**Vibrating bug toy robot: product brief**

**Who it is for**
- Children of five and over, who buy it with pocket money, race it on a table and collect several.
- Shops want a toy that runs as soon as it is switched on, with no charging and no setting up.

**What it is**
- A small beetle that buzzes across a smooth table or floor by itself. It needs no steering and no remote control.

**Volume**
- 300,000 a year.

**Targets**
- At least 50 mm/s, head first, on a smooth table.
- At least 30 minutes of running on one cell.
- 1.5 V, 0.15 W when running.
- Under 10 g with the cell.
- Nothing but the feet within 1.5 mm of the table, so that it crosses joints and crumbs.
- An on/off control that a child works without a tool.

**What it must fit**
- One LR44 button cell, 11.6 mm across and 5.4 mm thick. Some makes are only 5.0 mm thick.
- The pocket of our blister card: 52 mm long, 19 mm wide, 19 mm deep.

**Safety and abuse**
- EN 71-1 and EN IEC 62115. The cell can be reached only with a tool, and whatever fastens its cover stays on the toy when open.
- The cell stays shut in after drops from 0.85 m on a hard floor.
- The body holds together under a twist of 0.34 N m.
- Indoor use, dry, in children's hands.

**Who makes it**
- We are a toy company with our own moulding and assembly. Regular suppliers cover toolmaking, die casting, turned parts, wire forming, stamping, plating, printing and decorating, small motors, electronics, textiles and packaging.

## Design

**A cell two thirds as tall as the toy**

The cell is the largest thing inside, so I place it first. Laid flat, it needs half a width of 5.8 mm plus 0.1 play, 1.0 wall, 0.35 gap, a 1.9 mm leg and 0.35 of rim. That is 9.5 mm, or 19.0 mm across: the whole pocket, with nothing left for tolerance. One contact would also have to ride on the battery door or press on the cell's rim. A flat cell would make a lower toy, but nobody asks for that.

On edge, with its axis across the toy, the cell is only 5.4 mm wide. Both contacts can stand on fixed side walls and the door stays plain plastic. The height from the crown of the back to the feet then adds up as 1.1 back wall, 0.7 gap, 11.6 cell, 0.2 gap, 1.0 door and 2.4 to the table: 17.0 mm against 19. To get there I let the cell's rim come through an opening in the housing floor, which saves that floor's thickness. The price is a tall toy on feet at most 13.1 mm apart, so it can tip over.

The rest follows in a row from tail to head: door screw, cell, switch, motor, spinning weight. A motor lying across would shake the toy fore and aft instead of sideways and might run straighter. With its shaft it is 16.2 mm long, though, and there are 11.9 mm between the leg rows at their widest. Ahead of the legs it would need a head about 18.8 mm wide. The motor lies lengthwise and I accept a wandering heading.

**Turning a shake into steps**

I buy a coreless 6 x 12 mm vibration motor for 1.5 V, 0.1 A and 10,000 rpm, with a tungsten half-cylinder of 1.9 mm radius and 3 mm length crimped on by its maker. The imbalance is 0.21 g mm. At 1,047 rad/s it pulls with 0.21e-6 x 1,047² = 0.23 N, three times the weight of an 8 g toy.

Turning the weight over against gravity takes 0.21e-6 x 9.81, about 0.002 mN m. The motor gives 0.05 mN m running and 0.18 stalled. The weight overhangs the front bush by 2.6 mm on a bearing span of 6.8, so that bush carries 0.23 x 9.4 / 6.8 = 0.32 N. On 0.8 x 1.2 mm that is 0.33 MPa, easy for oiled bronze.

Twelve soft legs slant toward the tail, with each foot 1.8 mm behind its root. Pressed down, they bend further back and push the body on; unloaded, they slide after it. At the peak each leg carries (0.23 + 0.08) / 12 = 26 mN, of which the slant turns about 5.8 mN sideways. A leg about 1.7 mm thick and 8 mm long, in an elastomer of roughly 5 MPa, has a stiffness of 0.012 N/mm. It bends about 0.5 mm. At 167 steps a second that is 80 mm/s with no slip. A bronze weight of the same size would pull half as hard and give about 50 mm/s by the same sum, with nothing left for slip. That settles tungsten.

The legs, head and antennae are one TPE moulding of 70 Shore A. The curved legs stand in the core and are stripped from it warm, which a rigid plastic would not allow. The legs taper from 1.9 to 1.5 mm.

**A capsule that cannot rattle**

A loose motor wastes the shake, so the works sit in a stiff capsule of two ABS halves: a chassis toward the back and a clear belly toward the feet. They part at the motor's axis. Two cradles in each half have crush ridges that the can flattens by 0.1 mm. Ridges relax in time, so a drop of glue backs them up. The wall ahead of the motor has a 4.8 mm opening, 0.5 mm clear of the weight all round.

Screws would keep the capsule repairable, but each needs a boss about 4 mm wide in a capsule 11.2 mm wide and already full. I weld it ultrasonically instead. Sixteen small ridges on the chassis's lip melt into the feet of the belly's ribs, and a 1 mm lap locates the halves. The motor and switch can then never be replaced.

The back is an ABS shell. Its four 1.5 mm pegs grip 1.2 mm holes in the leg frame. The capsule drops through the frame's window into three saddles and a socket, with solvent cement. Behind the head, the belly's rim lies on the frame and traps it. For the twist, 340 N mm across a chassis 8.9 mm wide is 38 N a side. On some 13 mm² of saddle a side that is about 3 MPa, before counting the saddle floors.

At 300,000 a year all five plastic pieces are injection moulded. That asks for walls near 1 mm in the four hard ones, draft on the ribs, and 3° where the mould's halves slide on each other. The chassis's sprue enters the keel between two saddles, where its stub touches nothing.

**Current without a board**

Two contacts of 0.2 mm 301 spring strip, from progressive dies and nickel plated, clasp dovetail rails in the chassis. Each leaf stands 0.5 mm into the space of a 5.4 mm cell and 0.3 mm into that of a 5.0 mm one. I reckon with 1.1 N and 0.7 N, but a leaf held rigidly at its root would give about 4 N and 2.4 N. How far the bar's twist lowers that is still to be worked out. The toy shakes at 0.23 N / 8 g = 29 m/s², so the 2 g cell pushes sideways with only 0.06 N.

A bought slide switch, rated 0.5 A, breaks a loop that draws at most 0.22 A. Three thin leads join contacts, switch and motor. They are soldered in a jig, away from the plastic. The switch's knob stands only 0.6 mm out of the belly, because a longer one would eat the clearance under the toy.

**A door that keeps its screw**

A 5.6 mm wide tongue at the door's front goes under a lintel in the belly, and one screw holds the tail end. The 1.7 mm thread is driven once through a 1.5 mm hole. After that a 1.2 mm waist lets the screw float 3.7 mm without coming out, while its thread leaves the pilot after about 3.3 mm. The boss is open toward the tail, so the door swings out with the screw hanging in it.

**Putting it together**

The leg frame goes on the back's pegs. The wired set goes into the chassis, and the belly closes it and is welded. The capsule is cemented into the back. Last come the cell, the door and the screw. Only the cell is ever serviced.

**Against the brief**

- Pocket: met. 46.3 mm over the antennae, 16.5 mm wide, 17 mm high, against 52 x 19 x 19.
- Mass: met on estimate. 4.2 g of bought parts and about 3.8 g of mouldings and contacts make 8 g.
- Clearance: met. The knob is the lowest point, 1.8 mm above the table and 1.7 with the legs bent 3°.
- Voltage and power: met by the motor's rating, 1.5 V x 0.1 A = 0.15 W.
- Speed: to be tested. 80 mm/s without slip leaves some room above 50, but a button cell's voltage sags at 0.1 A and the motor slows with it.
- Running time: to be tested. 0.12 Ah / 0.1 A is 1.2 hours on paper, but a button cell gives much less at this drain. Thirty minutes takes 0.05 Ah. If the cell cannot give that at a voltage that keeps up 50 mm/s, the toy needs a motor that draws less.
- Cell: both thicknesses fit. The contact force, least on a 5.0 mm cell, is to be tested.
- EN 71-1 and EN IEC 62115: to be tested. The layout puts the cell behind a screw and keeps the screw on the door, but the pull that the screw's hole resists is not yet known.
- Drop and twist: to be tested on welded and cemented samples.
- Switch: works without a tool, but the knob is 1.5 mm square and needs a fingernail. To be tested with children.

Weak spots I accept: the toy does not right itself once on its broad back, and its heading wanders.

Not settled: the contact leaves are highly stressed when the cell is pushed against the rails. That bends a leaf 0.6 mm, which on a rigid root means about 1,300 MPa, above the 965 MPa yield of full-hard 301. Unless the bar's twist takes enough off, the leaf must become longer or thinner before release.

design.py (build123d, millimetres) builds the pieces and their assembly, and ends with product, the parts list, where each made piece names the folder of its shop programs. Its other words: bodies: what moves as one, the first standing still; joins: how the copies of a body hold; joints: a tree, each at 0 in the pose drawn; holds_by: the pair that keeps a setting, or hand, or load; flexible: thin and springy; rocks: how it rocks; cables: drawn only; order: each copy with the way it comes from, and how far; show: about six seconds of the product at work; limbs: a latch, tab or flap that bends as part of its piece; yearly: how many are made in a year; spec: the ratings, loads, sizes and flows of such a product; turn: leaves its place by turning; lead: screwed in along its way; drives: what moves each axis.

FILE: design.py
"""Vibrating beetle toy, lying on its back: x across, y from tail to head, z toward the feet."""
import functools
import math
from itertools import accumulate

from build123d import *


# ---- General. Heights of the mouldings count from the frame's face, where the legs stand.
HEIGHT = 17  # crown of the back to the feet
FACE = 8.4  # the frame's face above the crown
WALL = 1  # of belly and door
RIB, ROOT_R = 1, 0.25  # ribs, and the radius at their roots
PLAY = 0.1  # a side, between mouldings and round what they hold
RIDGE_W, RIDGE_H, CRUSH = 0.8, 0.3, 0.1  # crush ridges, and how far the motor or the switch flattens them
DRAFT = 1
SHUT_DRAFT = 3  # where the mould's halves slide on each other

# ---- Leg frame. Outlines are right halves, (x, y) from tail to head.
# A crown is: height, flat share of the width, run-in at the tail, run-in at the nose, lean at the rim, fullness.
FRAME_T = 1.8
FRAME_WAIST = 0.5  # the widest line, and the antennae, lie this far behind the face
FRAME_EDGE = ((0, 0.1), (-FRAME_WAIST, 0), (-1.1, 0.1), (-FRAME_T, 0.4))  # height, inset
ABDOMEN = ((0, 0.1), (2.5, 0.5), (4.8, 1.9), (6.5, 4.2), (7.7, 8), (8.2, 13), (8.2, 19), (7.9, 25), (7.45, 30), (6.1, 32.8), (3.3, 35), (0, 35.7))
HEAD = ((0, 30.6), (3.2, 31.2), (5.8, 32.7), (7.4, 34.6), (7.9, 36.8), (7.4, 39.2), (6.1, 41.2), (4.4, 42.9), (2.4, 43.8), (0, 43.9))
LIP_X, LIP_Y, LIP_W, LIP_L = 1.3, 43.4, 3.4, 1.8  # two oval lips with a notch between them
DISH = ((0, 32), (3, 32.2), (5.4, 33), (7.1, 34.8), (7.6, 36.8), (7.1, 39.1), (5.8, 41), (4.2, 42.6), (2.3, 43.3), (0, 43.4))
DISH_CROWN = (1, 0.62, 1.8, 1.8, 0.2, 0.5)
ANTENNA = ((2.2, 43.2), (3, 45.3), (4.8, 46.1))  # root, bend, tip
ANTENNA_D = (1, 0.9, 0.8, 0.65, 0.4)  # root to tip; the tip is blunt so that it fills
LEG_X = (6.8, 6.9, 6.9, 6.7, 6.5, 6.2)
LEG_Y, LEG_PITCH = 8.6, 4.4
LEG_D = (1.9, 1.9, 1.8, 1.65, 1.5)  # root to foot
LEG_TRAIL = 1.8  # the foot stands this far behind the root
LEG_KNEE = 0.2  # and the middle of the leg this far
LEG_LEAN = 2.5  # degrees toward the belly
LEG_FLEX = 3  # degrees either way while it runs
PEGS = ((5.9, 15.1), (5.1, 33.8))  # the back's pegs, each with its mirror image
PEG_D = 1.5
PEG_GRIP = 0.3  # the frame's holes are this much smaller
MARK_X, MARK_Y, MARK_D, MARK_H = 5, 4.6, 2, 0.1  # round ejector marks beside the tail
EYE_X, EYE_Y, EYE_D = 3.9, 40.6, 3  # round pads in the dish, as high as the marks are deep

# ---- Capsule: belly, door and chassis
CAPSULE = ((0, 0.9), (2, 1.1), (3.7, 1.8), (4.8, 3.1), (5.4, 5.2), (5.6, 9), (5.6, 15), (5.45, 21), (5.15, 27), (4.9, 33), (4.75, 37.6), (4.35, 40), (3.3, 41.5), (1.7, 42.15), (0, 42.3))
BELLY_H = 6.2
BELLY_CROWN = (BELLY_H, 0.3, 7, 9, 0.025, 0.8)
SEAM = 3.4  # the door's seat
DOOR_Y = 17.6  # the door's front edge
DOOR_LEAN = 6  # degrees: the front face leans back, so that the seam opens toward the top
TONGUE_W, TONGUE_L, TONGUE_T = 5.6, 1.5, 1.2  # it lies under the whole lintel, 1.05 deep
DOOR_SWING = 35  # degrees about the top of the front seam, at which the tongue is out
LUG_W, LUG_H, LUG_DRAFT = 2.4, 0.6, 10  # hooks ahead of the screw boss, so that the shut door cannot slide back
PANEL_W, PANEL_L, PANEL_R, PANEL_Y = 4.6, 4.3, 1.2, 11.3
RELIEF = 0.15  # of the door's raised panel and sunk arch
WINDOW_W, WINDOW_L, WINDOW_R, WINDOW_BEVEL = 5, 2.2, 0.4, 0.25
SCREW_Y = 4
WELL_D, WELL_FLOOR, RING_D = 3.3, 0.9, 5.2  # the screw's well in the door, and the arch round it, which opens toward the tail
SCREW_HOLE = 1.5  # the thread is driven through it once, and then keeps the screw in the door
BOSS_W, BOSS_L = 4, 3.6
BORE_D, BORE_DEEP = 1.9, 3.3  # clears the thread; open toward the tail, where the hanging screw swings out
CHUTE_W, CHUTE = 1.6, 0.6  # a slope at the bore's rear edge leads the tip in
PILOT_D, STUB_D, STUB_Z = 1.4, 3.2, -3.4  # the pilot runs right through, in a stub under the chassis
LAP = 1  # the chassis reaches this far into the belly, to the motor's axis
LEAD_IN = 0.3
GUIDE_PITCH = 3.4  # three pairs of ribs, in the door and in the belly, keep the cell upright
THROAT_Z, FUNNEL = 2.5, 32  # the belly's ribs close in on the cell down to this height, at this angle
GUSSET_Y, GUSSET_X = 38.4, 2.6  # a pair of ribs in the nose, clear of the weight
WELD_W, WELD_H, WELD_L = 0.6, 0.3, 0.9  # energy directors on the chassis's lip, one under each rib of the belly; drawn as moulded
KEEL = -6.5  # underside of the chassis at the cell and switch
SHELF = -3.1  # its underside at the tail and under the motor
RAMP_Y, RAMP_RISE = 23.6, 50  # where it rises from the one to the other, and at what angle
STERN_Y, CHIN_Y, CHINE_X, END_RISE = 3.1, 39.6, 1.7, 45  # where it rises to the tail, the nose and the sides, and at what angle
CHASSIS_WALL, BILGE_R = 1.05, 1.8
CHASSIS_DRAFT = 0.6
CELL_SLOT = 6.8  # length of the opening under the cell's rim
BULKHEAD_W = 3.8  # between cell and switch
CRADLE_Y = (25.4, 30)  # ribs round the motor
SHAFT_GAP_D = 4.8  # the opening in the wall ahead of the motor, 0.5 clear of the weight
DOWEL_Y, DOWEL_D, DOWEL_L = 30, 1.2, 1.5  # chassis to back
DIVIDER_Y = 19.6  # the end of the rib between the two solder tags
RAIL_H, RAIL_IN, RAIL_OUT, RAIL_UNDERCUT = 0.45, 1.55, 2.8, 40  # two dovetail rails for each contact: height, edges from the cell's middle, degrees

# ---- Back
BACK_WALL = 1.1
BACK_INSET = 0.45  # inside the frame's outline
WING_CROWN = (FACE - FRAME_T, 0.2, 8.5, 8, 0.11, 0.69)
SHIELD_CROWN = (4, 0.25, 4, 5.4, 0.16, 0.58)  # over the head
SUTURE_W = 0.5  # the groove between the wing cases
SOCKET_D = 3.2
SADDLE_Y = (9.4, PEGS[0][1], 21.6)  # ribs that embrace the chassis's well and take a twist by their shape
BOND = 0.03  # room for the cement in the saddles and the socket

# ---- Button cell, IEC LR44, on edge with its minus cap toward -x
CELL_D, CELL_H, CELL_EDGE = 11.6, 5.4, 0.4
CELL_CAN_H, CELL_SEAL_D, CELL_SEAL_DEEP, CELL_CAP_D, CELL_CAP_EDGE = 4.9, 10, 0.3, 9, 0.3
CELL_Y, CELL_Z = 11.7, -0.8

# ---- Slide switch, SS12D00 size
SWITCH_L, SWITCH_W, SWITCH_H = 8.5, 3.7, 3.5
SWITCH_BASE, SWITCH_SHEET = 0.8, 0.2  # the base shows below the steel frame
KNOB, KNOB_H, KNOB_SUNK, TRAVEL = 1.5, 4, 0.95, 2
PIN_PITCH, PIN_W, PIN_T, PIN_L = 2.5, 0.6, 0.4, 2.2  # the pins are cropped before soldering
SWITCH_Y, SWITCH_Z = 20.7, -0.7

# ---- Coreless motor 6 x 12, its front face at MOTOR_Y
MOTOR_D, MOTOR_L, MOTOR_CAP = 6, 12, 1.5
MOTOR_Y = 34.7
CAN_T, CAN_EDGE, NOSE_D, NOSE_H = 0.25, 0.4, 2.2, 0.5
TUBE_D, TUBE_L = 2, 7.5  # carries the bushes and the magnet
BUSH_D, BUSH_L, BUSH_PLAY = 1.5, 1.2, 0.04
MAGNET_D, MAGNET_L = 4.2, 6.5
COIL_D, COIL_T, COIL_L = 5.2, 0.35, 8
HUB_T, END_PLAY = 0.9, 0.2
COMMUTATOR_D, COMMUTATOR_L = 1.3, 2.5  # it stays under the brushes at both ends of the rotor's float
BRUSH_T, BRUSH_W, BRUSH_L = 0.1, 0.6, 3
CAP_SPIGOT, CAP_T = 0.8, 0.8
SHAFT_D, SHAFT_OUT = 0.8, 4.2
LEAD_D, LEAD_X, LEAD_DROP = 0.5, 1.1, 2.15  # 32 AWG, and where it leaves the cap
LOOP_R = 1.5  # the slack in the leads
RPM = 10000

# ---- The motor's tungsten weight: 0.21 g mm pulls with 0.23 N at full speed, three times the toy's weight
WEIGHT_R, WEIGHT_L, WEIGHT_HUB_R, WEIGHT_EDGE = 1.9, 3, 0.9, 0.2
WEIGHT_GAP = 1  # from the motor's face

# ---- Cell contacts: a bar with two barbed legs that clasp the rails, a leaf between them, and an arm to the solder tag.
# The leaf hangs down from the bar, so that it is its own lead-in. It is drawn free: 0.5 into a cell of 5.4 (1.1 N), and 0.3 into one of 5.0 (0.7 N).
STRIP, STRIP_CORNER = 0.2, 0.15
CONTACT_Z, BAR_H = LAP, 1.2  # the bar stops on the rails' ends, level with the chassis's lip
PRONG_IN, PRONG_OUT, PRONG_L = 2.6, 4.3, 5.2  # the legs: edges from the cell's middle, and the rear one's length
BARB_AT, BARB_L, BARB_H = 1.2, 0.8, 0.2
LEAF_ROOT, LEAF_BEND, LEAF_RISE = 0.2, 1.2, 10.5  # where it leaves the plate, below the bar; radius; degrees
LEAF_W, LEAF_L = 2.8, 4.5
TIP_W, TIP_BEND, TIP_L = 1.4, 0.8, 0.5  # the leaf bears on the cell with a bend, and its tip turns away
ARM_AT, ARM_L = 5.25, 6.3  # the arm's middle below the bar, and its reach from the cell's middle
TAG_W, TAG_L, TAG_HOLE, TAG_BEND, TAG_TURN = 1.5, 1.6, 0.6, 1.2, 60  # turned in ahead of the bulkhead, below the switch's pins

# ---- Door screw: captive pan head 1.7 x 8 for plastics, cross recess
SCREW_D, SCREW_L, SCREW_PITCH, SCREW_TIP_D, SCREW_TIP_L = 1.7, 8, 0.64, 1.1, 0.4
SCREW_WAIST_D, SCREW_WAIST_L = 1.2, 4.6  # it floats 3.7 in the door; the thread is out of the pilot after 3.3
SCREW_HEAD_D, SCREW_HEAD_H, SCREW_HEAD_R = 3, 1.2, 0.7
CROSS_L, CROSS_W, CROSS_DEEP, CROSS_TURN = 2.1, 0.55, 0.9, 40

# ---- Worked out
SEAT_R = CELL_D / 2 + PLAY
MOTOR_REAR = MOTOR_Y - MOTOR_L
TOE_H = HEIGHT - FACE - LEG_D[-1] / 2  # middle of each leg's ball end
LEGS = [(side * x, LEG_Y + k * LEG_PITCH) for side in (1, -1) for k, x in enumerate(LEG_X)]
GUIDE_Y = [CELL_Y + k * GUIDE_PITCH for k in (-1, 0, 1)]
BULKHEAD_Y, MOTOR_WALL_Y = DOOR_Y + PLAY + WALL / 2, MOTOR_Y + PLAY + RIB / 2
THROAT_X = CELL_H / 2 + PLAY
CONTACT_X = THROAT_X + RAIL_H + (CONTACT_Z - KEEL) * math.tan(math.radians(DRAFT / 2))
PEG_PLACES = [(side * x, y) for side in (1, -1) for x, y in PEGS]
ON_BASE = (Align.CENTER, Align.CENTER, Align.MIN)
HANGING = (Align.CENTER, Align.CENTER, Align.MAX)
FAR = 60  # beyond every piece
DOME_STEPS = 14


def slope(degrees):
    return math.tan(math.radians(degrees))


def outline(half, z, inset=0, width=1, tail=0, nose=0):
    """A smooth, symmetric face at height z: the outline moved in by inset, narrowed to a share of its width, and drawn in at both ends."""
    ring = [Vector(x, y) for x, y in (*half, *((-x, y) for x, y in half[-2:0:-1]))]
    run = [0, *accumulate((b - a).length for a, b in zip(ring, ring[1:] + ring[:1]))]
    rim = Edge.make_spline(ring, periodic=True, parameters=run)
    ring = [p + Vector(0, 0, inset).cross(rim.tangent_at(p)) for p in ring]
    first, last = half[0][1] + inset, half[-1][1] - inset
    stretch = 1 - (tail + nose) / (last - first)
    points = [Vector(p.X * width, first + tail + (p.Y - first) * stretch, z) for p in ring]
    return Face(Wire([Edge.make_spline(points, periodic=True, parameters=run)]))


def half_width(y):
    """Of the capsule's outline."""
    (x0, y0), (x1, y1) = next(pair for pair in zip(CAPSULE, CAPSULE[1:]) if pair[1][1] >= y)
    return x0 + (x1 - x0) * (y - y0) / (y1 - y0)


@functools.cache
def dome(half, crown, base=0, way=1, inset=0, wall=0):
    """A dome on an outline, lofted through sections that follow its crown; with wall, the room inside it."""
    height, flat, tail, nose, lean, full = crown
    profile = Edge.make_bezier((0, 0), (lean, full), (1 - full, 0.985), (1, 1))
    rows = [profile @ (k / DOME_STEPS) for k in range(DOME_STEPS + 1)]
    with BuildPart() as body:
        loft([outline(half, base + way * row.Y * (height - wall), inset + wall, 1 - row.X * (1 - flat), row.X * tail, row.X * nose) for row in rows])
    return body.part


def drafted(half, levels, ruled=True):
    """An outline carried through levels of (height, inset)."""
    with BuildPart() as body:
        loft([outline(half, z, inset) for z, inset in levels], ruled=ruled)
    return body.part


def horn(points, diameters):
    """A round, tapering limb along the arc through three points, with a ball end."""
    path = Edge.make_three_point_arc(*points)
    places = [Plane(path @ t, x_dir=path.normal(), z_dir=path % t) for t in (k / (len(diameters) - 1) for k in range(len(diameters)))]
    with BuildPart() as limb:
        for place, d in zip(places, diameters):
            with BuildSketch(place):
                Circle(d / 2)
        loft()
        with Locations(places[-1].location):
            Sphere(diameters[-1] / 2, arc_size1=0, align=ON_BASE)
    return limb.part


def cross_rib(y, thickness, tip, root, width=FAR):
    """A drafted rib across the toy, thickness wide at its tip."""
    flare = abs(root - tip) * slope(DRAFT / 2)
    with BuildPart() as rib:
        with BuildSketch(Plane.YZ):
            Polygon((y - thickness / 2, tip), (y + thickness / 2, tip), (y + thickness / 2 + flare, root), (y - thickness / 2 - flare, root), align=None)
        extrude(amount=width / 2, both=True)
    return rib.part


def along_motor(d, start, end):
    with BuildPart() as bore:
        with BuildSketch(Plane((0, start, LAP), z_dir=(0, 1, 0))):
            Circle(d / 2)
        extrude(amount=end - start)
    return bore.part


def cell_seat():
    with BuildPart() as seat:
        with BuildSketch(Plane.YZ):
            with Locations((CELL_Y, CELL_Z)):
                Circle(SEAT_R)
        extrude(amount=CELL_H / 2 + PLAY, both=True)
    return seat.part


def ridge():
    """Section of a crush ridge: its crest is the origin, and its root lies toward +x."""
    with BuildSketch() as section:
        Polygon((0, 0), (RIDGE_H, -RIDGE_W / 2), (RIDGE_H, RIDGE_W / 2), align=None)
    return section.sketch


def motor_ribs(root):
    """Two cradles, each with two crush ridges that grip the can, and the wall ahead of it, from the motor's axis to root."""
    with BuildPart() as seat:
        with BuildSketch(Plane((0, MOTOR_REAR, LAP), z_dir=(0, 1, 0))):
            Circle(MOTOR_D / 2 + PLAY)
            with PolarLocations(MOTOR_D / 2 - CRUSH, 4, 45):
                add(ridge(), mode=Mode.SUBTRACT)
        extrude(amount=MOTOR_L)
    with BuildPart() as ribs:
        for y in CRADLE_Y:
            add(cross_rib(y, RIB, LAP, root))
        add(seat.part, mode=Mode.SUBTRACT)
        add(cross_rib(MOTOR_WALL_Y, RIB, LAP, root))
        add(along_motor(SHAFT_GAP_D, MOTOR_Y - RIB, MOTOR_Y + 2 * RIB), mode=Mode.SUBTRACT)
    return ribs.part


def capsule(wall=0):
    return dome(CAPSULE, BELLY_CROWN, wall=wall)


def chassis_inset(z):
    return WALL + PLAY + (LAP - z) * slope(CHASSIS_DRAFT)


def head_dish():
    """The hollow in the head, less its two round pads."""
    with BuildPart() as pads:
        with BuildSketch():
            with Locations((EYE_X, EYE_Y), (-EYE_X, EYE_Y)):
                Circle(EYE_D / 2)
        extrude(amount=-FRAME_T, taper=-SHUT_DRAFT)
        add(dome(DISH, DISH_CROWN, MARK_H, -1), mode=Mode.SUBTRACT)
    with BuildPart() as dish:
        add(dome(DISH, DISH_CROWN, way=-1))
        add(pads, mode=Mode.SUBTRACT)
    return dish.part


def frame_window():
    return drafted(CAPSULE, [(z, chassis_inset(z) - PLAY / 4) for z in (LAP, -FRAME_T - LAP)])


def make_leg_frame():
    """Soft frame with twelve legs, the dished head, its lips and the antennae."""
    leg = horn([(0, 0, -FRAME_WAIST / 2), (0, -LEG_KNEE, TOE_H / 2), (0, -LEG_TRAIL, TOE_H)], LEG_D)
    with BuildPart() as frame:
        add(drafted(ABDOMEN, FRAME_EDGE, ruled=False))
        add(drafted(HEAD, FRAME_EDGE, ruled=False))
        for z, inset in FRAME_EDGE:
            with BuildSketch(Plane.XY.offset(z)):
                with Locations((LIP_X, LIP_Y)):
                    Ellipse(LIP_W / 2 - inset, LIP_L / 2 - inset)
        mirror(loft(), Plane.YZ)
        for side in (1, -1):
            add(horn([(side * x, y, -FRAME_WAIST) for x, y in ANTENNA], ANTENNA_D))
        add(head_dish(), mode=Mode.SUBTRACT)
        add(frame_window(), mode=Mode.SUBTRACT)
        with Locations((MARK_X, MARK_Y), (-MARK_X, MARK_Y)):
            Cylinder(MARK_D / 2, 2 * MARK_H, mode=Mode.SUBTRACT)
        with Locations(*PEG_PLACES):
            Cylinder((PEG_D - PEG_GRIP) / 2, FAR, mode=Mode.SUBTRACT)
        with Locations(*[Location((x, y, 0), (0, -math.copysign(LEG_LEAN, x), 0)) for x, y in LEGS]):
            add(leg)
    return frame.part


def back_lobes(wall=0):
    return [dome(half, crown, -FRAME_T, -1, BACK_INSET, wall) for half, crown in ((ABDOMEN, WING_CROWN), (HEAD, SHIELD_CROWN))]


def saddle_room():
    """The chassis's well with its bond line, where it lies in the saddles."""
    with BuildPart() as room:
        add(hull(-BOND))
        with Locations((0, SADDLE_Y[0] - RIB)):
            Box(FAR, SADDLE_Y[-1] - SADDLE_Y[0] + 2 * RIB, FAR, align=(Align.CENTER, Align.MIN, Align.CENTER), mode=Mode.INTERSECT)
    return room.part


def make_back():
    """Wing cases and head shield, with four pegs for the frame, and three saddles and a socket for the chassis."""
    with BuildPart() as fittings:
        with BuildSketch(Plane.XY.offset(-FRAME_T)):
            for x, y in PEG_PLACES:
                SlotCenterPoint((x + math.copysign(PEG_D, x), y), (x, y), PEG_D + PLAY)
        extrude(amount=-FACE, taper=-DRAFT)
        for y in SADDLE_Y:
            add(cross_rib(y, RIB, -FRAME_T, -FACE))
        with BuildSketch(Plane.XY.offset(SHELF)):
            with Locations((0, DOWEL_Y)):
                Circle(SOCKET_D / 2)
        extrude(amount=-FACE, taper=-DRAFT)
        with Locations((0, DOWEL_Y, SHELF)):
            Cylinder(DOWEL_D / 2 + BOND, FACE, align=HANGING, mode=Mode.SUBTRACT)
        wings, shield = back_lobes(BACK_WALL / 2)
        add(wings + shield, mode=Mode.INTERSECT)
    with BuildPart() as suture:
        with BuildSketch(Plane.XY.offset(-FRAME_T - BACK_WALL)):
            Rectangle(SUTURE_W, 2 * FAR)
        extrude(amount=-FACE, taper=-DRAFT / 2)
        add(back_lobes(RELIEF)[0], mode=Mode.SUBTRACT)
    with BuildPart() as back:
        wings, shield = back_lobes()
        add(wings)
        add(suture, mode=Mode.SUBTRACT)
        add(shield)
        add(back_lobes(BACK_WALL), mode=Mode.SUBTRACT)
        add(fittings)
        fillet([e for e in back.edges(Select.NEW) if e.center().Y < PEGS[1][1] - PEG_D], ROOT_R)  # the saddles, the tall pads and the socket
        add(saddle_room(), mode=Mode.SUBTRACT)
        with Locations(*[(x, y, -FRAME_T) for x, y in PEG_PLACES]):
            Cylinder(PEG_D / 2, FRAME_T - PLAY, align=ON_BASE)
        fillet(back.edges().group_by(Axis.Z)[-1], PEG_D / 5)
    return back.part


def door_opening():
    with BuildPart() as opening:
        with BuildSketch(Plane.YZ):
            Polygon((-FAR, SEAM), (DOOR_Y, SEAM), (DOOR_Y + BELLY_H * slope(SHUT_DRAFT), SEAM + BELLY_H), (-FAR, SEAM + BELLY_H), align=None)
        extrude(amount=FAR, both=True)
    return opening.part


def switch_window():
    with BuildPart() as window:
        with BuildSketch(Plane.XY.offset(BELLY_H - WALL - LEAD_IN)):
            with Locations((0, SWITCH_Y)):
                RectangleRounded(WINDOW_W, WINDOW_L, WINDOW_R)
        extrude(amount=BELLY_H, taper=-DRAFT)
    return window.part


def cell_funnel():
    """The mouth that leads the cell in between the belly's guide ribs."""
    with BuildPart() as funnel:
        with BuildSketch(Plane.XY.offset(THROAT_Z)):
            with Locations((0, CELL_Y)):
                Rectangle(2 * THROAT_X, 2 * (GUIDE_PITCH + RIB))
        extrude(amount=SEAM - THROAT_Z, taper=-FUNNEL)
    return funnel.part


def make_belly():
    """Clear housing with the switch window, the door's seat, guide ribs for the cell and its half of the motor cradles."""
    switch_top = SWITCH_Z + SWITCH_H + PLAY
    with BuildPart() as guides:
        for y in GUIDE_Y:
            add(cross_rib(y, RIB, LAP, BELLY_H))
        with BuildSketch(Plane.XZ):  # a step lies over each contact's bar and traps it
            back, step = CONTACT_X + PLAY, CONTACT_Z + BAR_H + PLAY
            Polygon((0, 0), (back + PLAY / 2, 0), (back, step), (THROAT_X, step), (THROAT_X, SEAM), (0, SEAM), align=None)
            mirror(about=Plane.YZ)
        extrude(amount=FAR, both=True, mode=Mode.SUBTRACT)
        add(cross_rib(GUSSET_Y, RIB, LAP, BELLY_H))
        with BuildSketch(Plane.XY.offset(BELLY_H)):
            with Locations((0, GUSSET_Y)):
                Rectangle(2 * GUSSET_X, 2 * RIB)
        extrude(amount=-BELLY_H, taper=-DRAFT / 2, mode=Mode.SUBTRACT)
    with BuildPart() as ribs:
        add(guides)
        add(motor_ribs(BELLY_H))
        with BuildSketch(Plane.YZ):  # bulkhead: it stops on the chassis and is the lintel over the door's tongue
            Polygon((DOOR_Y + PLAY / 2, LAP), (DOOR_Y + WALL + PLAY / 2, LAP), (DOOR_Y + WALL + 1.5 * PLAY, BELLY_H), (DOOR_Y, BELLY_H), (DOOR_Y, SEAM), align=None)
        extrude(amount=FAR, both=True)
        add(cross_rib(SWITCH_Y, RIB, switch_top, BELLY_H))  # holds the switch down by its ends
        with BuildSketch(Plane.XY.offset(BELLY_H)):
            with Locations((0, SWITCH_Y)):
                Rectangle(WINDOW_W + WALL, WINDOW_L)
        extrude(amount=-BELLY_H, taper=-DRAFT, mode=Mode.SUBTRACT)
        add(capsule(WALL / 2), mode=Mode.INTERSECT)
    with BuildPart() as belly:
        add(capsule())
        add(capsule(WALL), mode=Mode.SUBTRACT)
        add(ribs)
        fillet(belly.edges(Select.NEW), ROOT_R)
        with BuildSketch(Plane.XY.offset(SEAM + TONGUE_T + PLAY)):  # the tongue's slot
            with Locations((0, DOOR_Y)):
                Rectangle(TONGUE_W + 2 * PLAY, 3 * WALL)
        extrude(amount=-BELLY_H, taper=-DRAFT, mode=Mode.SUBTRACT)
        with BuildSketch(Plane.XY.offset(switch_top)):
            with Locations((0, SWITCH_Y)):
                Rectangle(SWITCH_L + 2 * PLAY, SWITCH_W + 2 * PLAY)
        extrude(amount=-BELLY_H, taper=-DRAFT / 2, mode=Mode.SUBTRACT)
        with BuildSketch(Plane.YZ.offset(SWITCH_L / 2 - RIB)):  # crush ridges on the switch's ends
            with Locations((SWITCH_Y, switch_top - PLAY - CRUSH)):
                add(ridge(), rotation=90)
        mirror(extrude(amount=RIB - PLAY), Plane.YZ)
        with BuildSketch(Plane.XY.offset(SEAM + PLAY)):  # room for the screw boss
            with Locations((0, SCREW_Y)):
                SlotOverall(BOSS_W + 2 * PLAY, BOSS_L + 2 * PLAY)
        extrude(amount=-SEAM, taper=-DRAFT / 2, mode=Mode.SUBTRACT)
        add(door_opening(), mode=Mode.SUBTRACT)
        add(cell_funnel(), mode=Mode.SUBTRACT)
        add(switch_window(), mode=Mode.SUBTRACT)
        with BuildSketch(Plane.XY.offset(BELLY_H - WINDOW_BEVEL - PLAY / 2)):
            with Locations((0, SWITCH_Y)):
                RectangleRounded(WINDOW_W - PLAY, WINDOW_L - PLAY, WINDOW_R)
        extrude(amount=WALL, taper=-45, mode=Mode.SUBTRACT)
    return belly.part


def door_blank(wall=0):
    """The part of the capsule above the seat and behind the door's front edge."""
    with BuildPart() as blank:
        with BuildSketch(Plane.YZ):
            front = DOOR_Y - PLAY - wall
            Polygon((-FAR, SEAM), (front, SEAM), (front - BELLY_H * slope(DOOR_LEAN), SEAM + BELLY_H), (-FAR, SEAM + BELLY_H), align=None)
        extrude(amount=FAR, both=True)
        add(capsule(wall), mode=Mode.INTERSECT)
        if wall == WALL:
            fillet([e for e in blank.faces().sort_by(Axis.Y)[-1].edges() if e.center().Z > SEAM + PLAY], ROOT_R)
    return blank.part


def make_door():
    """Battery door, which swings in over its tongue: a sunk screw and a lug behind, a raised panel over the cell and ribs beside it."""
    with BuildPart() as ribs:
        with BuildSketch(Plane.XY.offset(SEAM)):
            with Locations((0, SCREW_Y)):
                Circle(RING_D / 2)
            with Locations((0, CELL_Y)):
                with GridLocations(2 * (CELL_H + 2 * PLAY), GUIDE_PITCH, 2, 3):
                    Rectangle(CELL_H, RIB)
        extrude(amount=BELLY_H, taper=-DRAFT)
        add(capsule(WALL / 2), mode=Mode.INTERSECT)
    with BuildPart() as relief:
        with BuildSketch(Plane.XY.offset(SEAM + WELL_FLOOR + RELIEF)):
            SlotCenterPoint((0, 0), (0, SCREW_Y), RING_D)
        extrude(amount=BELLY_H, taper=-DRAFT)
        add(capsule(RELIEF), mode=Mode.SUBTRACT)
    with BuildPart() as door:
        add(door_blank())
        with BuildSketch(Plane.XY.offset(BELLY_H + RELIEF)):
            with Locations((0, PANEL_Y)):
                RectangleRounded(PANEL_W, PANEL_L, PANEL_R)
        extrude(amount=-WALL / 2, taper=-SHUT_DRAFT)
        add(door_blank(WALL), mode=Mode.SUBTRACT)
        add(ribs)
        fillet(door.edges(Select.NEW), ROOT_R)
        with BuildSketch(Plane.YZ):
            root, tip, top = DOOR_Y - RIB / 2, DOOR_Y + TONGUE_L, SEAM + TONGUE_T
            Polygon((root, SEAM), (tip, SEAM), (tip - PLAY / 2, top - LEAD_IN), (tip - LEAD_IN, top), (root, top), align=None)
        extrude(amount=TONGUE_W / 2, both=True)
        fillet(door.edges(Select.NEW).filter_by(Axis.X).sort_by(Axis.Z)[-1], ROOT_R)
        with BuildSketch(Plane.XY.offset(SEAM)):
            with Locations((0, SCREW_Y)):
                Circle(RING_D / 2)
            with Locations((0, SCREW_Y + BOSS_L / 2 + PLAY)):
                Rectangle(LUG_W, RING_D, align=(Align.CENTER, Align.MIN), mode=Mode.INTERSECT)
        extrude(amount=-LUG_H, taper=LUG_DRAFT)
        with BuildSketch(Plane.XY.offset(SEAM + WELL_FLOOR)):
            with Locations((0, SCREW_Y)):
                Circle(WELL_D / 2)
        extrude(amount=BELLY_H, taper=-DRAFT, mode=Mode.SUBTRACT)
        with Locations((0, SCREW_Y)):
            Cylinder(SCREW_HOLE / 2, FAR, mode=Mode.SUBTRACT)
        add(relief, mode=Mode.SUBTRACT)
    return door.part


@functools.cache
def hull(wall=0):
    """The chassis from outside, a shallow tray with a deep well for cell and switch; with wall, the room inside it."""
    keel, shelf, rise = KEEL + wall, SHELF + wall, slope(END_RISE)
    stern, chin, chine = (v - way * wall * slope(END_RISE / 2) for v, way in ((STERN_Y, -1), (CHIN_Y, 1), (CHINE_X, 1)))
    ramp = RAMP_Y - wall * slope(RAMP_RISE / 2)
    width = 2 * (max(x for x, _ in CAPSULE) - WALL - wall)
    with BuildPart() as well:
        with Locations((0, CELL_Y, CELL_Z)):
            Cylinder(SEAT_R + CHASSIS_WALL - wall, width, rotation=(0, 90, 0))
        fillet(well.edges().filter_by(GeomType.CIRCLE), BILGE_R - wall)
        with BuildSketch(Plane.YZ):
            Polygon((CELL_Y, keel), (ramp, keel), (ramp + FACE / slope(RAMP_RISE), keel + FACE), (CELL_Y, keel + FACE), align=None)
        extrude(amount=FAR, both=True)
        with BuildSketch(Plane.XZ):
            with Locations((0, keel)):
                RectangleRounded(width, FAR, BILGE_R - wall, align=(Align.CENTER, Align.MIN))
        extrude(amount=-FAR, mode=Mode.INTERSECT)
    with BuildPart() as body:
        with BuildSketch(Plane.YZ):
            Polygon((stern - FACE, shelf + FACE * rise), (stern, shelf), (chin, shelf), (chin + FACE, shelf + FACE * rise), align=None)
        extrude(amount=FAR, both=True)
        with BuildSketch(Plane.XZ):
            Polygon((-chine - FACE, shelf + FACE * rise), (-chine, shelf), (chine, shelf), (chine + FACE, shelf + FACE * rise), align=None)
        extrude(amount=-FAR, mode=Mode.INTERSECT)
        add(well)
        lip = [(LAP, chassis_inset(LAP) + wall)] if wall else [(LAP, chassis_inset(LAP) + LEAD_IN / 2), (LAP - LEAD_IN, chassis_inset(LAP - LEAD_IN))]
        add(drafted(CAPSULE, [*lip, (KEEL - WALL, chassis_inset(KEEL - WALL) + wall)]), mode=Mode.INTERSECT)
    return body.part


def switch_notch():
    with BuildPart() as notch:
        with BuildSketch(Plane.YZ):
            half, flare = SWITCH_W / 2 + PLAY, (LAP - SWITCH_Z) * slope(SHUT_DRAFT)
            Polygon((SWITCH_Y - half, SWITCH_Z), (SWITCH_Y + half, SWITCH_Z), (SWITCH_Y + half + flare, LAP), (SWITCH_Y - half - flare, LAP), align=None)
        extrude(amount=FAR, both=True)
    return notch.part


def cell_slot():
    with BuildPart() as slot:
        with BuildSketch(Plane.XY.offset(KEEL)):
            with Locations((0, CELL_Y)):
                Rectangle(CELL_H + 2 * PLAY, CELL_SLOT)
        extrude(amount=CHASSIS_WALL)
    return slot.part


def contact_plane(side):
    """The back of a contact, which leans with the wall's draft: x runs down the leaf from the bar's lower edge, z toward the cell."""
    lean = slope(DRAFT / 2)
    return Plane((side * CONTACT_X, CELL_Y, CONTACT_Z), x_dir=(-side * lean, 0, -1), z_dir=(-side, 0, lean))


def contact_seats():
    """For each contact two dovetail rails, and beside each a land for a leg. The rails' crests stop the cell before a leaf is overbent."""
    with BuildPart() as seat:
        for down in (-PLAY, CONTACT_Z - KEEL):
            grow = (down - PRONG_L) * slope(DRAFT * 2 / 3)
            inner, outer, land = RAIL_IN - grow, RAIL_OUT + grow, PRONG_OUT + 2 * PLAY + grow
            with BuildSketch(Plane.YZ.offset(down)):
                Polygon((inner, -WALL), (land, -WALL), (land, 0), (outer - RAIL_H * slope(RAIL_UNDERCUT), 0), (outer, RAIL_H), (inner, RAIL_H), align=None)
        mirror(loft(ruled=True), Plane.XZ)
    return [contact_plane(side) * seat.part for side in (1, -1)]


def make_chassis():
    """The capsule's half toward the back: seats for cell, contacts, switch and motor, the screw boss, and the ridges that weld it to the belly."""
    with BuildPart() as ribs:
        add(motor_ribs(KEEL))
        add(cross_rib(BULKHEAD_Y, RIB, LAP, KEEL, BULKHEAD_W))
        with BuildSketch(Plane.XY.offset(CONTACT_Z - ARM_AT + TAG_W / 2 - PLAY)):  # parts the two tags
            with Locations((0, BULKHEAD_Y)):
                Rectangle(RIB, DIVIDER_Y - BULKHEAD_Y, align=(Align.CENTER, Align.MIN))
        extrude(amount=KEEL, taper=-DRAFT / 2)
        add(contact_seats())
        add(hull(WALL / 2), mode=Mode.INTERSECT)
    with BuildPart() as chassis:
        add(hull())
        add(hull(CHASSIS_WALL), mode=Mode.SUBTRACT)
        add(along_motor(MOTOR_D + 2 * PLAY, MOTOR_REAR, MOTOR_Y + PLAY), mode=Mode.SUBTRACT)
        add(ribs)
        add(switch_notch(), mode=Mode.SUBTRACT)
        add(cell_seat(), mode=Mode.SUBTRACT)
        with BuildSketch(Plane.XY.offset(SEAM)):
            with Locations((0, SCREW_Y)):
                SlotOverall(BOSS_W, BOSS_L)
        extrude(amount=SHELF + CHASSIS_WALL - SEAM, taper=-DRAFT / 2)
        with BuildSketch(Plane.XY.offset(STUB_Z)):
            with Locations((0, SCREW_Y)):
                Circle(STUB_D / 2)
        extrude(amount=SHELF + CHASSIS_WALL - STUB_Z, taper=-DRAFT)
        with BuildSketch(Plane.XY.offset(SEAM - BORE_DEEP)):
            with Locations((0, SCREW_Y)):
                Circle(BORE_D / 2)
        extrude(amount=BORE_DEEP, taper=-DRAFT / 2, mode=Mode.SUBTRACT)
        with BuildSketch(Plane.XY.offset(LAP)):
            with Locations((0, SCREW_Y)):
                Rectangle(BORE_D, BOSS_L, align=(Align.CENTER, Align.MAX))
        extrude(amount=SEAM, taper=-DRAFT, mode=Mode.SUBTRACT)
        with Locations((0, SCREW_Y, SEAM - BORE_DEEP)):
            CounterSinkHole(PILOT_D / 2, BORE_D / 2, SCREW_L, 60)
        with BuildSketch(Plane.YZ):
            rear, floor = SCREW_Y - BORE_D / 2, SEAM - BORE_DEEP - PLAY
            Polygon((rear - CHUTE, LAP), (rear + CHUTE, floor), (rear + CHUTE, LAP), align=None)
        extrude(amount=CHUTE_W / 2, both=True, mode=Mode.SUBTRACT)
        add(cell_slot(), mode=Mode.SUBTRACT)
        with Locations((0, DOWEL_Y, SHELF - DOWEL_L)):
            Cylinder(DOWEL_D / 2, DOWEL_L + CHASSIS_WALL / 2, align=ON_BASE)
        chamfer([e for e in chassis.edges().filter_by(GeomType.CIRCLE) if abs(e.radius - DOWEL_D / 2) < 1e-6 and e.center().Z < SHELF - PLAY], DOWEL_D / 5)
        for y in (*GUIDE_Y, BULKHEAD_Y, *CRADLE_Y, MOTOR_WALL_Y, GUSSET_Y):
            with BuildSketch(Plane.XZ.offset(-y)):
                with GridLocations(2 * (half_width(y) - chassis_inset(LAP)) - WALL, 0, 2, 1):
                    Polygon((-WELD_W / 2, LAP), (WELD_W / 2, LAP), (0, LAP + WELD_H), align=None)
            extrude(amount=WELD_L / 2, both=True)
    return chassis.part


def contact_outline():
    """The flat part of a contact, from the leaf's rear edge round the rear leg, the bar, the arm and the front leg: x down, y toward the head."""
    prong = [(LEAF_ROOT, LEAF_W / 2), (0, LEAF_W / 2), (0, PRONG_IN), (BARB_AT, PRONG_IN), (BARB_AT, PRONG_IN - BARB_H), (BARB_AT + BARB_L, PRONG_IN)]
    top, foot = ARM_AT - TAG_W / 2, ARM_AT + TAG_W / 2
    rear = [*prong, (PRONG_L - 2 * LEAD_IN, PRONG_IN), (PRONG_L, PRONG_IN + LEAD_IN), (PRONG_L, PRONG_OUT), (-BAR_H, PRONG_OUT)]
    front = [*prong, (foot - 2 * LEAD_IN, PRONG_IN), (foot, PRONG_IN + LEAD_IN), (foot, ARM_L), (top, ARM_L), (top, PRONG_OUT), (-BAR_H, PRONG_OUT)]
    return [(x, -y) for x, y in rear] + front[::-1]


def is_rounded(x, y):
    """The corners of a contact's outline that have a radius: those of the bar and the legs, not the barbs and the ends of the bends."""
    return abs(x) < 1e-6 or abs(abs(y) - PRONG_OUT) < 1e-6


def fold(place, width, radius, angle):
    """A bend in the strip, which comes in along x of place and turns toward its z; and the place where it runs on."""
    hinge = Axis(place.from_local_coords((0, 0, STRIP + radius if angle > 0 else -radius)), place.y_dir * -angle)
    with BuildPart() as bend:
        with BuildSketch(Plane(place.origin, x_dir=place.y_dir, z_dir=place.x_dir)):
            Rectangle(width, STRIP, align=(Align.CENTER, Align.MIN))
        revolve(axis=hinge, revolution_arc=abs(angle))
    turn = Axis((0, 0, 0), hinge.direction)
    origin = hinge.position + (place.origin - hinge.position).rotate(turn, abs(angle))
    return bend.part, Plane(origin, x_dir=place.x_dir.rotate(turn, abs(angle)), z_dir=place.z_dir.rotate(turn, abs(angle)))


def tag_fold():
    return fold(Plane((ARM_AT, ARM_L, 0), x_dir=(0, 1, 0), z_dir=(0, 0, 1)), TAG_W, TAG_BEND, TAG_TURN)


def contact(side):
    """A cell contact, lying on its back; side 1 is the mirror image of side -1."""
    root, ramp = fold(Plane((LEAF_ROOT, 0, 0)), LEAF_W, LEAF_BEND, LEAF_RISE)
    nose, tail = fold(ramp.shift_origin(ramp.from_local_coords((LEAF_L, 0, 0))), TIP_W, TIP_BEND, -2 * LEAF_RISE)
    elbow, tag = tag_fold()
    with BuildPart() as strip:
        with BuildSketch():
            Polygon(*contact_outline(), align=None)
            fillet(vertices().filter_by(lambda v: is_rounded(v.X, v.Y)), STRIP_CORNER)
        with BuildSketch(ramp):
            Polygon((0, -LEAF_W / 2), (LEAF_L, -TIP_W / 2), (LEAF_L, TIP_W / 2), (0, LEAF_W / 2), align=None)
        for place, length, width in ((tail, TIP_L, TIP_W), (tag, TAG_L, TAG_W)):
            with BuildSketch(place):
                Rectangle(length, width, align=(Align.MIN, Align.CENTER))
                fillet(vertices().group_by(Axis.X)[-1], STRIP_CORNER)
        extrude(amount=STRIP)
        add([root, nose, elbow])
        with BuildSketch(tag):
            with Locations((TAG_L / 2, 0)):
                Circle(TAG_HOLE / 2)
        extrude(amount=STRIP, mode=Mode.SUBTRACT)
        if side > 0:
            mirror(strip.part, Plane.XZ, mode=Mode.REPLACE)
    return strip.part


def make_plus_contact():
    return contact(1)


def make_minus_contact():
    return contact(-1)


def make_motor_weight():
    """Half a cylinder with a hub, which is crimped on the shaft; the shaft runs along z."""
    with BuildPart() as weight:
        with BuildSketch():
            Circle(WEIGHT_R)
            Rectangle(FAR, FAR, align=(Align.CENTER, Align.MAX), mode=Mode.INTERSECT)
            Circle(WEIGHT_HUB_R)
            fillet(vertices().filter_by(lambda v: abs(v.Y) < 1e-6), WEIGHT_EDGE)
        extrude(amount=WEIGHT_L)
        Cylinder(SHAFT_D / 2, FAR, mode=Mode.SUBTRACT)
    return weight.part


def sleeve(outer, bore, top, length):
    """A ring of the motor, from top down its axis."""
    with BuildPart() as ring:
        with BuildSketch(Plane.XY.offset(top)):
            Circle(outer / 2)
            Circle(bore / 2, mode=Mode.SUBTRACT)
        extrude(amount=-length)
    return ring.part


def make_motor_can():
    """Drawn can with its bearing tube; the front face lies on z = 0 and the shaft points to +z."""
    with BuildPart() as can:
        Cylinder(MOTOR_D / 2, MOTOR_L - MOTOR_CAP, align=HANGING)
        fillet(can.edges().group_by(Axis.Z)[-1], CAN_EDGE)
        add(sleeve(MOTOR_D - 2 * CAN_T, TUBE_D, -CAN_T, TUBE_L - CAN_T), mode=Mode.SUBTRACT)
        with Locations((0, 0, -TUBE_L)):
            Cylinder(MOTOR_D / 2 - CAN_T, MOTOR_L, align=HANGING, mode=Mode.SUBTRACT)
        Cylinder(NOSE_D / 2, NOSE_H, align=ON_BASE)
        Cylinder(BUSH_D / 2, FAR, mode=Mode.SUBTRACT)
    return can.part


def make_motor_bush():
    return sleeve(BUSH_D, SHAFT_D + BUSH_PLAY, 0, BUSH_L)


def make_motor_magnet():
    return sleeve(MAGNET_D, TUBE_D, MAGNET_L - TUBE_L, MAGNET_L)


def make_motor_cap():
    with BuildPart() as cap:
        with Locations((0, 0, -MOTOR_L)):
            Cylinder(MOTOR_D / 2, MOTOR_CAP, align=ON_BASE)
            Cylinder(MOTOR_D / 2 - CAN_T, MOTOR_CAP + CAP_SPIGOT, align=ON_BASE)
        chamfer(cap.edges().group_by(Axis.Z)[0], CAN_T / 2)
        with Locations((0, 0, CAP_T - MOTOR_L)):
            Cylinder(MAGNET_D / 2, MOTOR_L, align=ON_BASE, mode=Mode.SUBTRACT)
    return cap.part


def make_motor_brush():
    with BuildPart() as brush:
        with Locations(((COMMUTATOR_D + BRUSH_T) / 2, 0, CAP_T - MOTOR_L)):
            Box(BRUSH_T, BRUSH_L, BRUSH_W, align=ON_BASE)
    return brush.part


def make_motor_shaft():
    with BuildPart() as shaft:
        with Locations((0, 0, SHAFT_OUT)):
            Cylinder(SHAFT_D / 2, SHAFT_OUT + TUBE_L + END_PLAY + HUB_T + COMMUTATOR_L, align=HANGING)
        chamfer(shaft.edges().group_by(Axis.Z)[-1], SHAFT_D / 8)
    return shaft.part


def make_motor_hub():
    return sleeve(COIL_D - 2 * COIL_T, SHAFT_D, -TUBE_L - END_PLAY, HUB_T)


def make_motor_winding():
    return sleeve(COIL_D, COIL_D - 2 * COIL_T, COIL_L - TUBE_L - END_PLAY - HUB_T, COIL_L)


def make_motor_commutator():
    return sleeve(COMMUTATOR_D, SHAFT_D, -TUBE_L - END_PLAY - HUB_T, COMMUTATOR_L)


def make_switch_body():
    with BuildPart() as body:
        Box(SWITCH_L - 2 * SWITCH_SHEET, SWITCH_W - 2 * SWITCH_SHEET, SWITCH_BASE, align=ON_BASE)
        with Locations((0, 0, SWITCH_BASE)):
            Box(SWITCH_L, SWITCH_W, SWITCH_H - SWITCH_BASE, align=ON_BASE)
        with Locations((0, 0, SWITCH_H)):
            Box(KNOB + TRAVEL, KNOB + 2 * PLAY, KNOB_SUNK + PLAY / 2, align=HANGING, mode=Mode.SUBTRACT)
        with GridLocations(PIN_PITCH, 0, 3, 1):
            Box(PIN_W, PIN_T, PIN_L, align=HANGING)
    return body.part


def make_switch_knob():
    with BuildPart() as knob:
        with Locations((-TRAVEL / 2, 0, SWITCH_H - KNOB_SUNK)):
            Box(KNOB, KNOB, KNOB_SUNK + KNOB_H, align=ON_BASE)
        chamfer(knob.edges().group_by(Axis.Z)[-1], KNOB / 10)
    return knob.part


def make_cell():
    """The can is the plus pole, its face on z = 0; a sunk seal parts it from the minus cap."""
    with BuildPart() as cell:
        Cylinder(CELL_D / 2, CELL_CAN_H, align=ON_BASE)
        fillet(cell.edges().filter_by(GeomType.CIRCLE), CELL_EDGE)
        with Locations((0, 0, CELL_CAN_H)):
            Cylinder(CELL_SEAL_D / 2, CELL_SEAL_DEEP, align=HANGING, mode=Mode.SUBTRACT)
        Cylinder(CELL_CAP_D / 2, CELL_H, align=ON_BASE)
        fillet(cell.edges().group_by(Axis.Z)[-1], CELL_CAP_EDGE)
    return cell.part


def make_door_screw():
    with BuildPart() as screw:
        Cylinder(SCREW_HEAD_D / 2, SCREW_HEAD_H, align=ON_BASE)
        fillet(screw.edges().group_by(Axis.Z)[-1], SCREW_HEAD_R)
        Cylinder(SCREW_WAIST_D / 2, SCREW_WAIST_L, align=HANGING)
        with Locations((0, 0, -SCREW_WAIST_L)):
            Cylinder(SCREW_D / 2, SCREW_L - SCREW_WAIST_L - SCREW_TIP_L, align=HANGING)
        with Locations((0, 0, -SCREW_L)):
            Cone(SCREW_TIP_D / 2, SCREW_D / 2, SCREW_TIP_L, align=ON_BASE)
        for plane in (Plane.XZ, Plane.YZ):
            with BuildSketch(plane):
                deep = SCREW_HEAD_H - CROSS_DEEP
                Polygon((-CROSS_W / 2, deep), (CROSS_W / 2, deep), (CROSS_L / 2, SCREW_HEAD_H), (-CROSS_L / 2, SCREW_HEAD_H), align=None)
            extrude(amount=CROSS_W / 2, both=True, mode=Mode.SUBTRACT)
    return screw.part

AT_FACE = Location((0, 0, FACE))
AT_MOTOR = Location((0, MOTOR_Y, FACE + LAP), (-90, 0, 0))
AT_SWITCH = Location((0, SWITCH_Y, FACE + SWITCH_Z))
AT_PLUS, AT_MINUS = (AT_FACE * contact_plane(side).location for side in (1, -1))

if __name__ == "__main__":
    bush, brush = make_motor_bush(), make_motor_brush()
    assembly = Compound(children=[
        AT_FACE * make_back(),  # Back-1
        AT_FACE * make_leg_frame(),  # Leg frame-1
        AT_FACE * make_chassis(),  # Chassis-1
        AT_FACE * make_belly(),  # Belly-1
        AT_FACE * make_door(),  # Battery door-1
        Location((0, SCREW_Y, FACE + SEAM + WELL_FLOOR), (0, 0, CROSS_TURN)) * make_door_screw(),  # Door screw-1
        AT_PLUS * make_plus_contact(),  # Plus contact-1
        AT_MINUS * make_minus_contact(),  # Minus contact-1
        Location((CELL_H / 2, CELL_Y, FACE + CELL_Z), (0, -90, 0)) * make_cell(),  # Cell-1
        AT_SWITCH * make_switch_body(),  # Switch body-1
        AT_SWITCH * make_switch_knob(),  # Switch knob-1
        AT_MOTOR * make_motor_can(),  # Motor can-1
        *[AT_MOTOR * Location((0, 0, z)) * bush for z in (NOSE_H, BUSH_L - TUBE_L)],  # Motor bush
        AT_MOTOR * make_motor_magnet(),  # Motor magnet-1
        AT_MOTOR * make_motor_cap(),  # Motor end cap-1
        *[AT_MOTOR * Location((0, 0, 0), (0, 0, turn)) * brush for turn in (0, 180)],  # Motor brush
        AT_MOTOR * make_motor_shaft(),  # Motor shaft-1
        AT_MOTOR * make_motor_hub(),  # Motor hub-1
        AT_MOTOR * make_motor_winding(),  # Motor winding-1
        AT_MOTOR * make_motor_commutator(),  # Motor commutator-1
        AT_MOTOR * Location((0, 0, WEIGHT_GAP)) * make_motor_weight(),  # Motor weight-1
    ])

MOTOR = "coreless vibration motor 6 x 12 with tungsten weight R1.9 x 3 and leads, 1.5 V 0.1 A, 10000 rpm"
SWITCH = "slide switch SPDT, 8.5 x 3.7, 2 mm travel, square lever 4, 0.5 A 50 V"
STATOR = ["Motor can-1", "Motor bush-1", "Motor bush-2", "Motor magnet-1", "Motor end cap-1", "Motor brush-1", "Motor brush-2"]
ROTOR = ["Motor shaft-1", "Motor hub-1", "Motor winding-1", "Motor commutator-1", "Motor weight-1"]
LEG_NAMES = [f"{side} leg {len(LEG_X) - k}" for side in ("left", "right") for k in range(len(LEG_X))]
LOOP_Y = SWITCH_Y + PIN_T
HALF_TURNS = 16
LEAD_Z = FACE + LAP - LEAD_DROP
TAG_X, TAG_Y, TAG_Z = (AT_MINUS * tag_fold()[1].location * Location((TAG_L / 2, 0, 0))).position  # the minus tag's eye, on its front face
PIN_FRONT = SWITCH_Y + PIN_T / 2
ROCK = 2

product = {
    "name": "Vibrating beetle toy robot",
    "yearly": 300000,
    "pieces": {
        "Back": {"folder": "back", "material": "ABS", "finish": "#b9d232 plastic"},
        "Leg frame": {"folder": "leg_frame", "material": "TPE", "finish": "#0b3fb5 plastic"},  # styrenic, 70 Shore A
        "Chassis": {"folder": "chassis", "material": "ABS", "finish": "milky white plastic"},
        "Belly": {"folder": "belly", "material": "ABS", "finish": "frosted clear plastic"},  # the clear grade, MABS, as is the door
        "Battery door": {"folder": "battery_door", "material": "ABS", "finish": "frosted clear plastic"},
        "Plus contact": {"folder": "plus_contact", "material": "stainless spring steel 301", "finish": "nickel", "flexible": True},
        "Minus contact": {"folder": "minus_contact", "material": "stainless spring steel 301", "finish": "nickel", "flexible": True},
        "Door screw": {"bought": "captive thread-forming screw for plastics 1.7 x 8, waist 1.2 x 4.6, pan head 3, cross recess PH0", "material": "steel, nickel plated", "finish": "nickel", "grams": 0.14,
                       "threads": [{"male": True, "d": SCREW_D, "pitch": -SCREW_PITCH, "from": [0, 0, -SCREW_WAIST_L], "to": [0, 0, -SCREW_L]}]},
        "Cell": {"bought": "LR44 alkaline button cell 1.5 V, 0.12 Ah", "material": "steel, nickel plated", "finish": "nickel", "grams": 2},
        "Switch body": {"bought": SWITCH, "material": "zinc steel", "finish": "nickel", "grams": 0.24},
        "Switch knob": {"bought": SWITCH, "material": "pom", "finish": "black plastic", "grams": 0.04},
        "Motor can": {"bought": MOTOR, "material": "steel, nickel plated", "finish": "nickel", "grams": 0.5},
        "Motor bush": {"bought": MOTOR, "material": "sintered bronze", "finish": "bronze", "grams": 0.01},
        "Motor magnet": {"bought": MOTOR, "material": "neodymium magnet", "finish": "nickel", "grams": 0.52},
        "Motor end cap": {"bought": MOTOR, "material": "PBT-GF30", "finish": "#3f9c80 plastic", "grams": 0.06},
        "Motor brush": {"bought": MOTOR, "material": "silver alloy", "finish": "silver", "grams": 0.002},
        "Motor shaft": {"bought": MOTOR, "material": "stainless steel", "finish": "steel", "grams": 0.06},
        "Motor hub": {"bought": MOTOR, "material": "PBT-GF30", "finish": "white plastic", "grams": 0.02},
        "Motor winding": {"bought": MOTOR, "material": "copper", "finish": "copper", "grams": 0.26},
        "Motor weight": {"bought": MOTOR, "material": "tungsten alloy", "finish": "nickel", "grams": 0.34},  # crimped on by the motor's maker
        "Motor commutator": {"bought": MOTOR, "material": "silver alloy", "finish": "silver", "grams": 0.01},
    },
    "bodies": {"body": ["Chassis-1"], "rotor": ROTOR, "knob": ["Switch knob-1"]},
    "joins": [
        ["Belly-1", "Chassis-1", "weld"],  # ultrasonic: the lap locates, the horn bears on the belly's flat, and sixteen ridges melt into the feet of its ribs
        ["Chassis-1", "Motor can-1", "glue"],  # a drop in the cradles backs up the crush ridges, which relax in time
        ["Back-1", "Chassis-1", "glue"],  # solvent cement in the three saddles and the socket
        ["Back-1", "Leg frame-1", "press"],
        ["Chassis-1", "Plus contact-1", "press"],  # the barbs bite into the rails
        ["Chassis-1", "Minus contact-1", "press"],
    ],
    "joints": [
        {"name": "rotor", "type": "hinge", "on": "body", "moves": "rotor", "at": [0, MOTOR_Y, FACE + LAP], "axis": [0, 1, 0]},
        {"name": "switch", "type": "slide", "on": "body", "moves": "knob", "at": [0, SWITCH_Y, FACE + SWITCH_Z + SWITCH_H], "axis": [1, 0, 0], "range": [0, TRAVEL],
         "holds_by": ["Switch knob-1", "Switch body-1"]},  # the switch's own detent
    ],
    "drives": [{"joint": "rotor", "by": ["Motor can-1", "Motor shaft-1"], "rated": 0.00005, "peak": 0.00018, "speed": RPM * 6}],
    "limbs": [{"name": name, "of": "Leg frame-1", "box": [[x - LEG_PITCH / 3, y - LEG_PITCH * 2 / 3, PLAY], [x + LEG_PITCH / 3, y + LEG_PITCH / 4, HEIGHT]],
               "at": [x, y, FACE], "axis": [1, 0, 0], "range": [-LEG_FLEX, LEG_FLEX]} for name, (x, y) in zip(LEG_NAMES, LEGS)],
    # One rail: LR44 cell, 1.5 V, 0.1 A running and 0.22 A stalled. There is no driver, sensor or board; the switch (0.5 A) is the stop.
    # Cell can > plus contact's tag > yellow link > switch's on pin > middle pin > red lead > motor > blue lead > minus contact's tag > cell cap.
    # All four joints are soldered away from the mouldings, in a jig that holds contacts, switch and motor as they will lie; a dab of glue relieves each.
    "cables": [
        {"d": LEAD_D, "finish": "yellow plastic", "through": [
            ["body", [-TAG_X, TAG_Y, TAG_Z], [0, 1, 0]],
            ["body", [-TAG_X, PIN_FRONT, TAG_Z], [0, 1, 0]],
            ["body", [(PIN_PITCH - TAG_X) / 2, PIN_FRONT + LOOP_R, TAG_Z + LOOP_R], [0, 0, 1]],
            ["body", [PIN_PITCH, PIN_FRONT, TAG_Z + 2 * LOOP_R], [0, -1, 0]]]},
        {"d": LEAD_D, "finish": "red plastic", "through": [
            ["body", [LEAD_X, MOTOR_REAR, LEAD_Z], [0, -1, 0]],
            ["body", [LEAD_X, LOOP_Y, LEAD_Z], [0, -1, 0]],
            ["body", [LEAD_X * 3 / 4, LOOP_Y - LOOP_R, LEAD_Z - LOOP_R], [0, 0, -1]],
            ["body", [LEAD_X / 2, LOOP_Y, LEAD_Z - 2 * LOOP_R], [0, 1, 0]],
            ["body", [LEAD_X / 4, LOOP_Y + LOOP_R, LEAD_Z - LOOP_R], [0, 0, 1]],
            ["body", [0, PIN_FRONT, LEAD_Z], [0, -1, 0]]]},
        {"d": LEAD_D, "finish": "blue plastic", "through": [
            ["body", [-LEAD_X, MOTOR_REAR, LEAD_Z], [0, -1, 0]],
            ["body", [-LEAD_X, TAG_Y + LEAD_D / 2 + LOOP_R, LEAD_Z], [0, -1, 0]],
            ["body", [TAG_X, TAG_Y + LEAD_D / 2, LEAD_Z - LOOP_R], [0, 0, -1]],
            ["body", [TAG_X, TAG_Y + LEAD_D / 2, TAG_Z], [0, 0, -1]]]},
    ],
    "rocks": {"axis": [0, 1, 0], "centre": [0, SWITCH_Y, HEIGHT], "range": [-2 * ROCK, 2 * ROCK]},
    "order": [
        {"put": ["Back-1"]},
        {"put": ["Leg frame-1"], "from": [0, 0, 1], "travel": 10},
        {"group": "wiring", "steps": [  # laid in the jig and soldered there
            {"put": STATOR + ROTOR},
            {"put": ["Switch body-1", "Switch knob-1"], "from": [0, 0, -1], "travel": 12},
            {"put": ["Plus contact-1", "Minus contact-1"], "from": [0, 0, -1], "travel": 12}]},
        {"group": "capsule", "steps": [
            {"put": ["Chassis-1"]},
            {"put": ["@wiring"], "from": [0, 0, 1], "travel": 12},
            {"put": ["Belly-1"], "from": [0, 0, 1], "travel": 10}]},
        {"put": ["@capsule"], "from": [0, 0, 1], "travel": 20},
        {"put": ["Cell-1"], "from": [0, 0, 1], "travel": 18},
        {"put": ["Battery door-1"], "turn": {"at": [0, DOOR_Y, FACE + BELLY_H], "axis": [-1, 0, 0], "angle": DOOR_SWING}, "from": [0, -1, 1], "travel": 10},
        {"put": ["Door screw-1"], "from": [0, 0, 1], "travel": 10, "lead": SCREW_PITCH, "at": [0, SCREW_Y, FACE + SEAM]},  # from here on it swings with the door
    ],
    "show": [
        {"move": {"switch": TRAVEL}, "seconds": 1},
        *[{"move": {"rotor": 180 * k, "rock": ROCK * (-1) ** k, **{name: LEG_FLEX * (-1) ** k for name in LEG_NAMES}}, "seconds": 0.25, "steady": True} for k in range(1, HALF_TURNS + 1)],
        {"move": {"switch": 0, "rock": 0, **{name: 0 for name in LEG_NAMES}}, "seconds": 1},
    ],
    "spec": {"grams": 8, "size": [45, None, 17], "volts": 1.5, "watts": 0.15, "run_hours": 0.5},
}
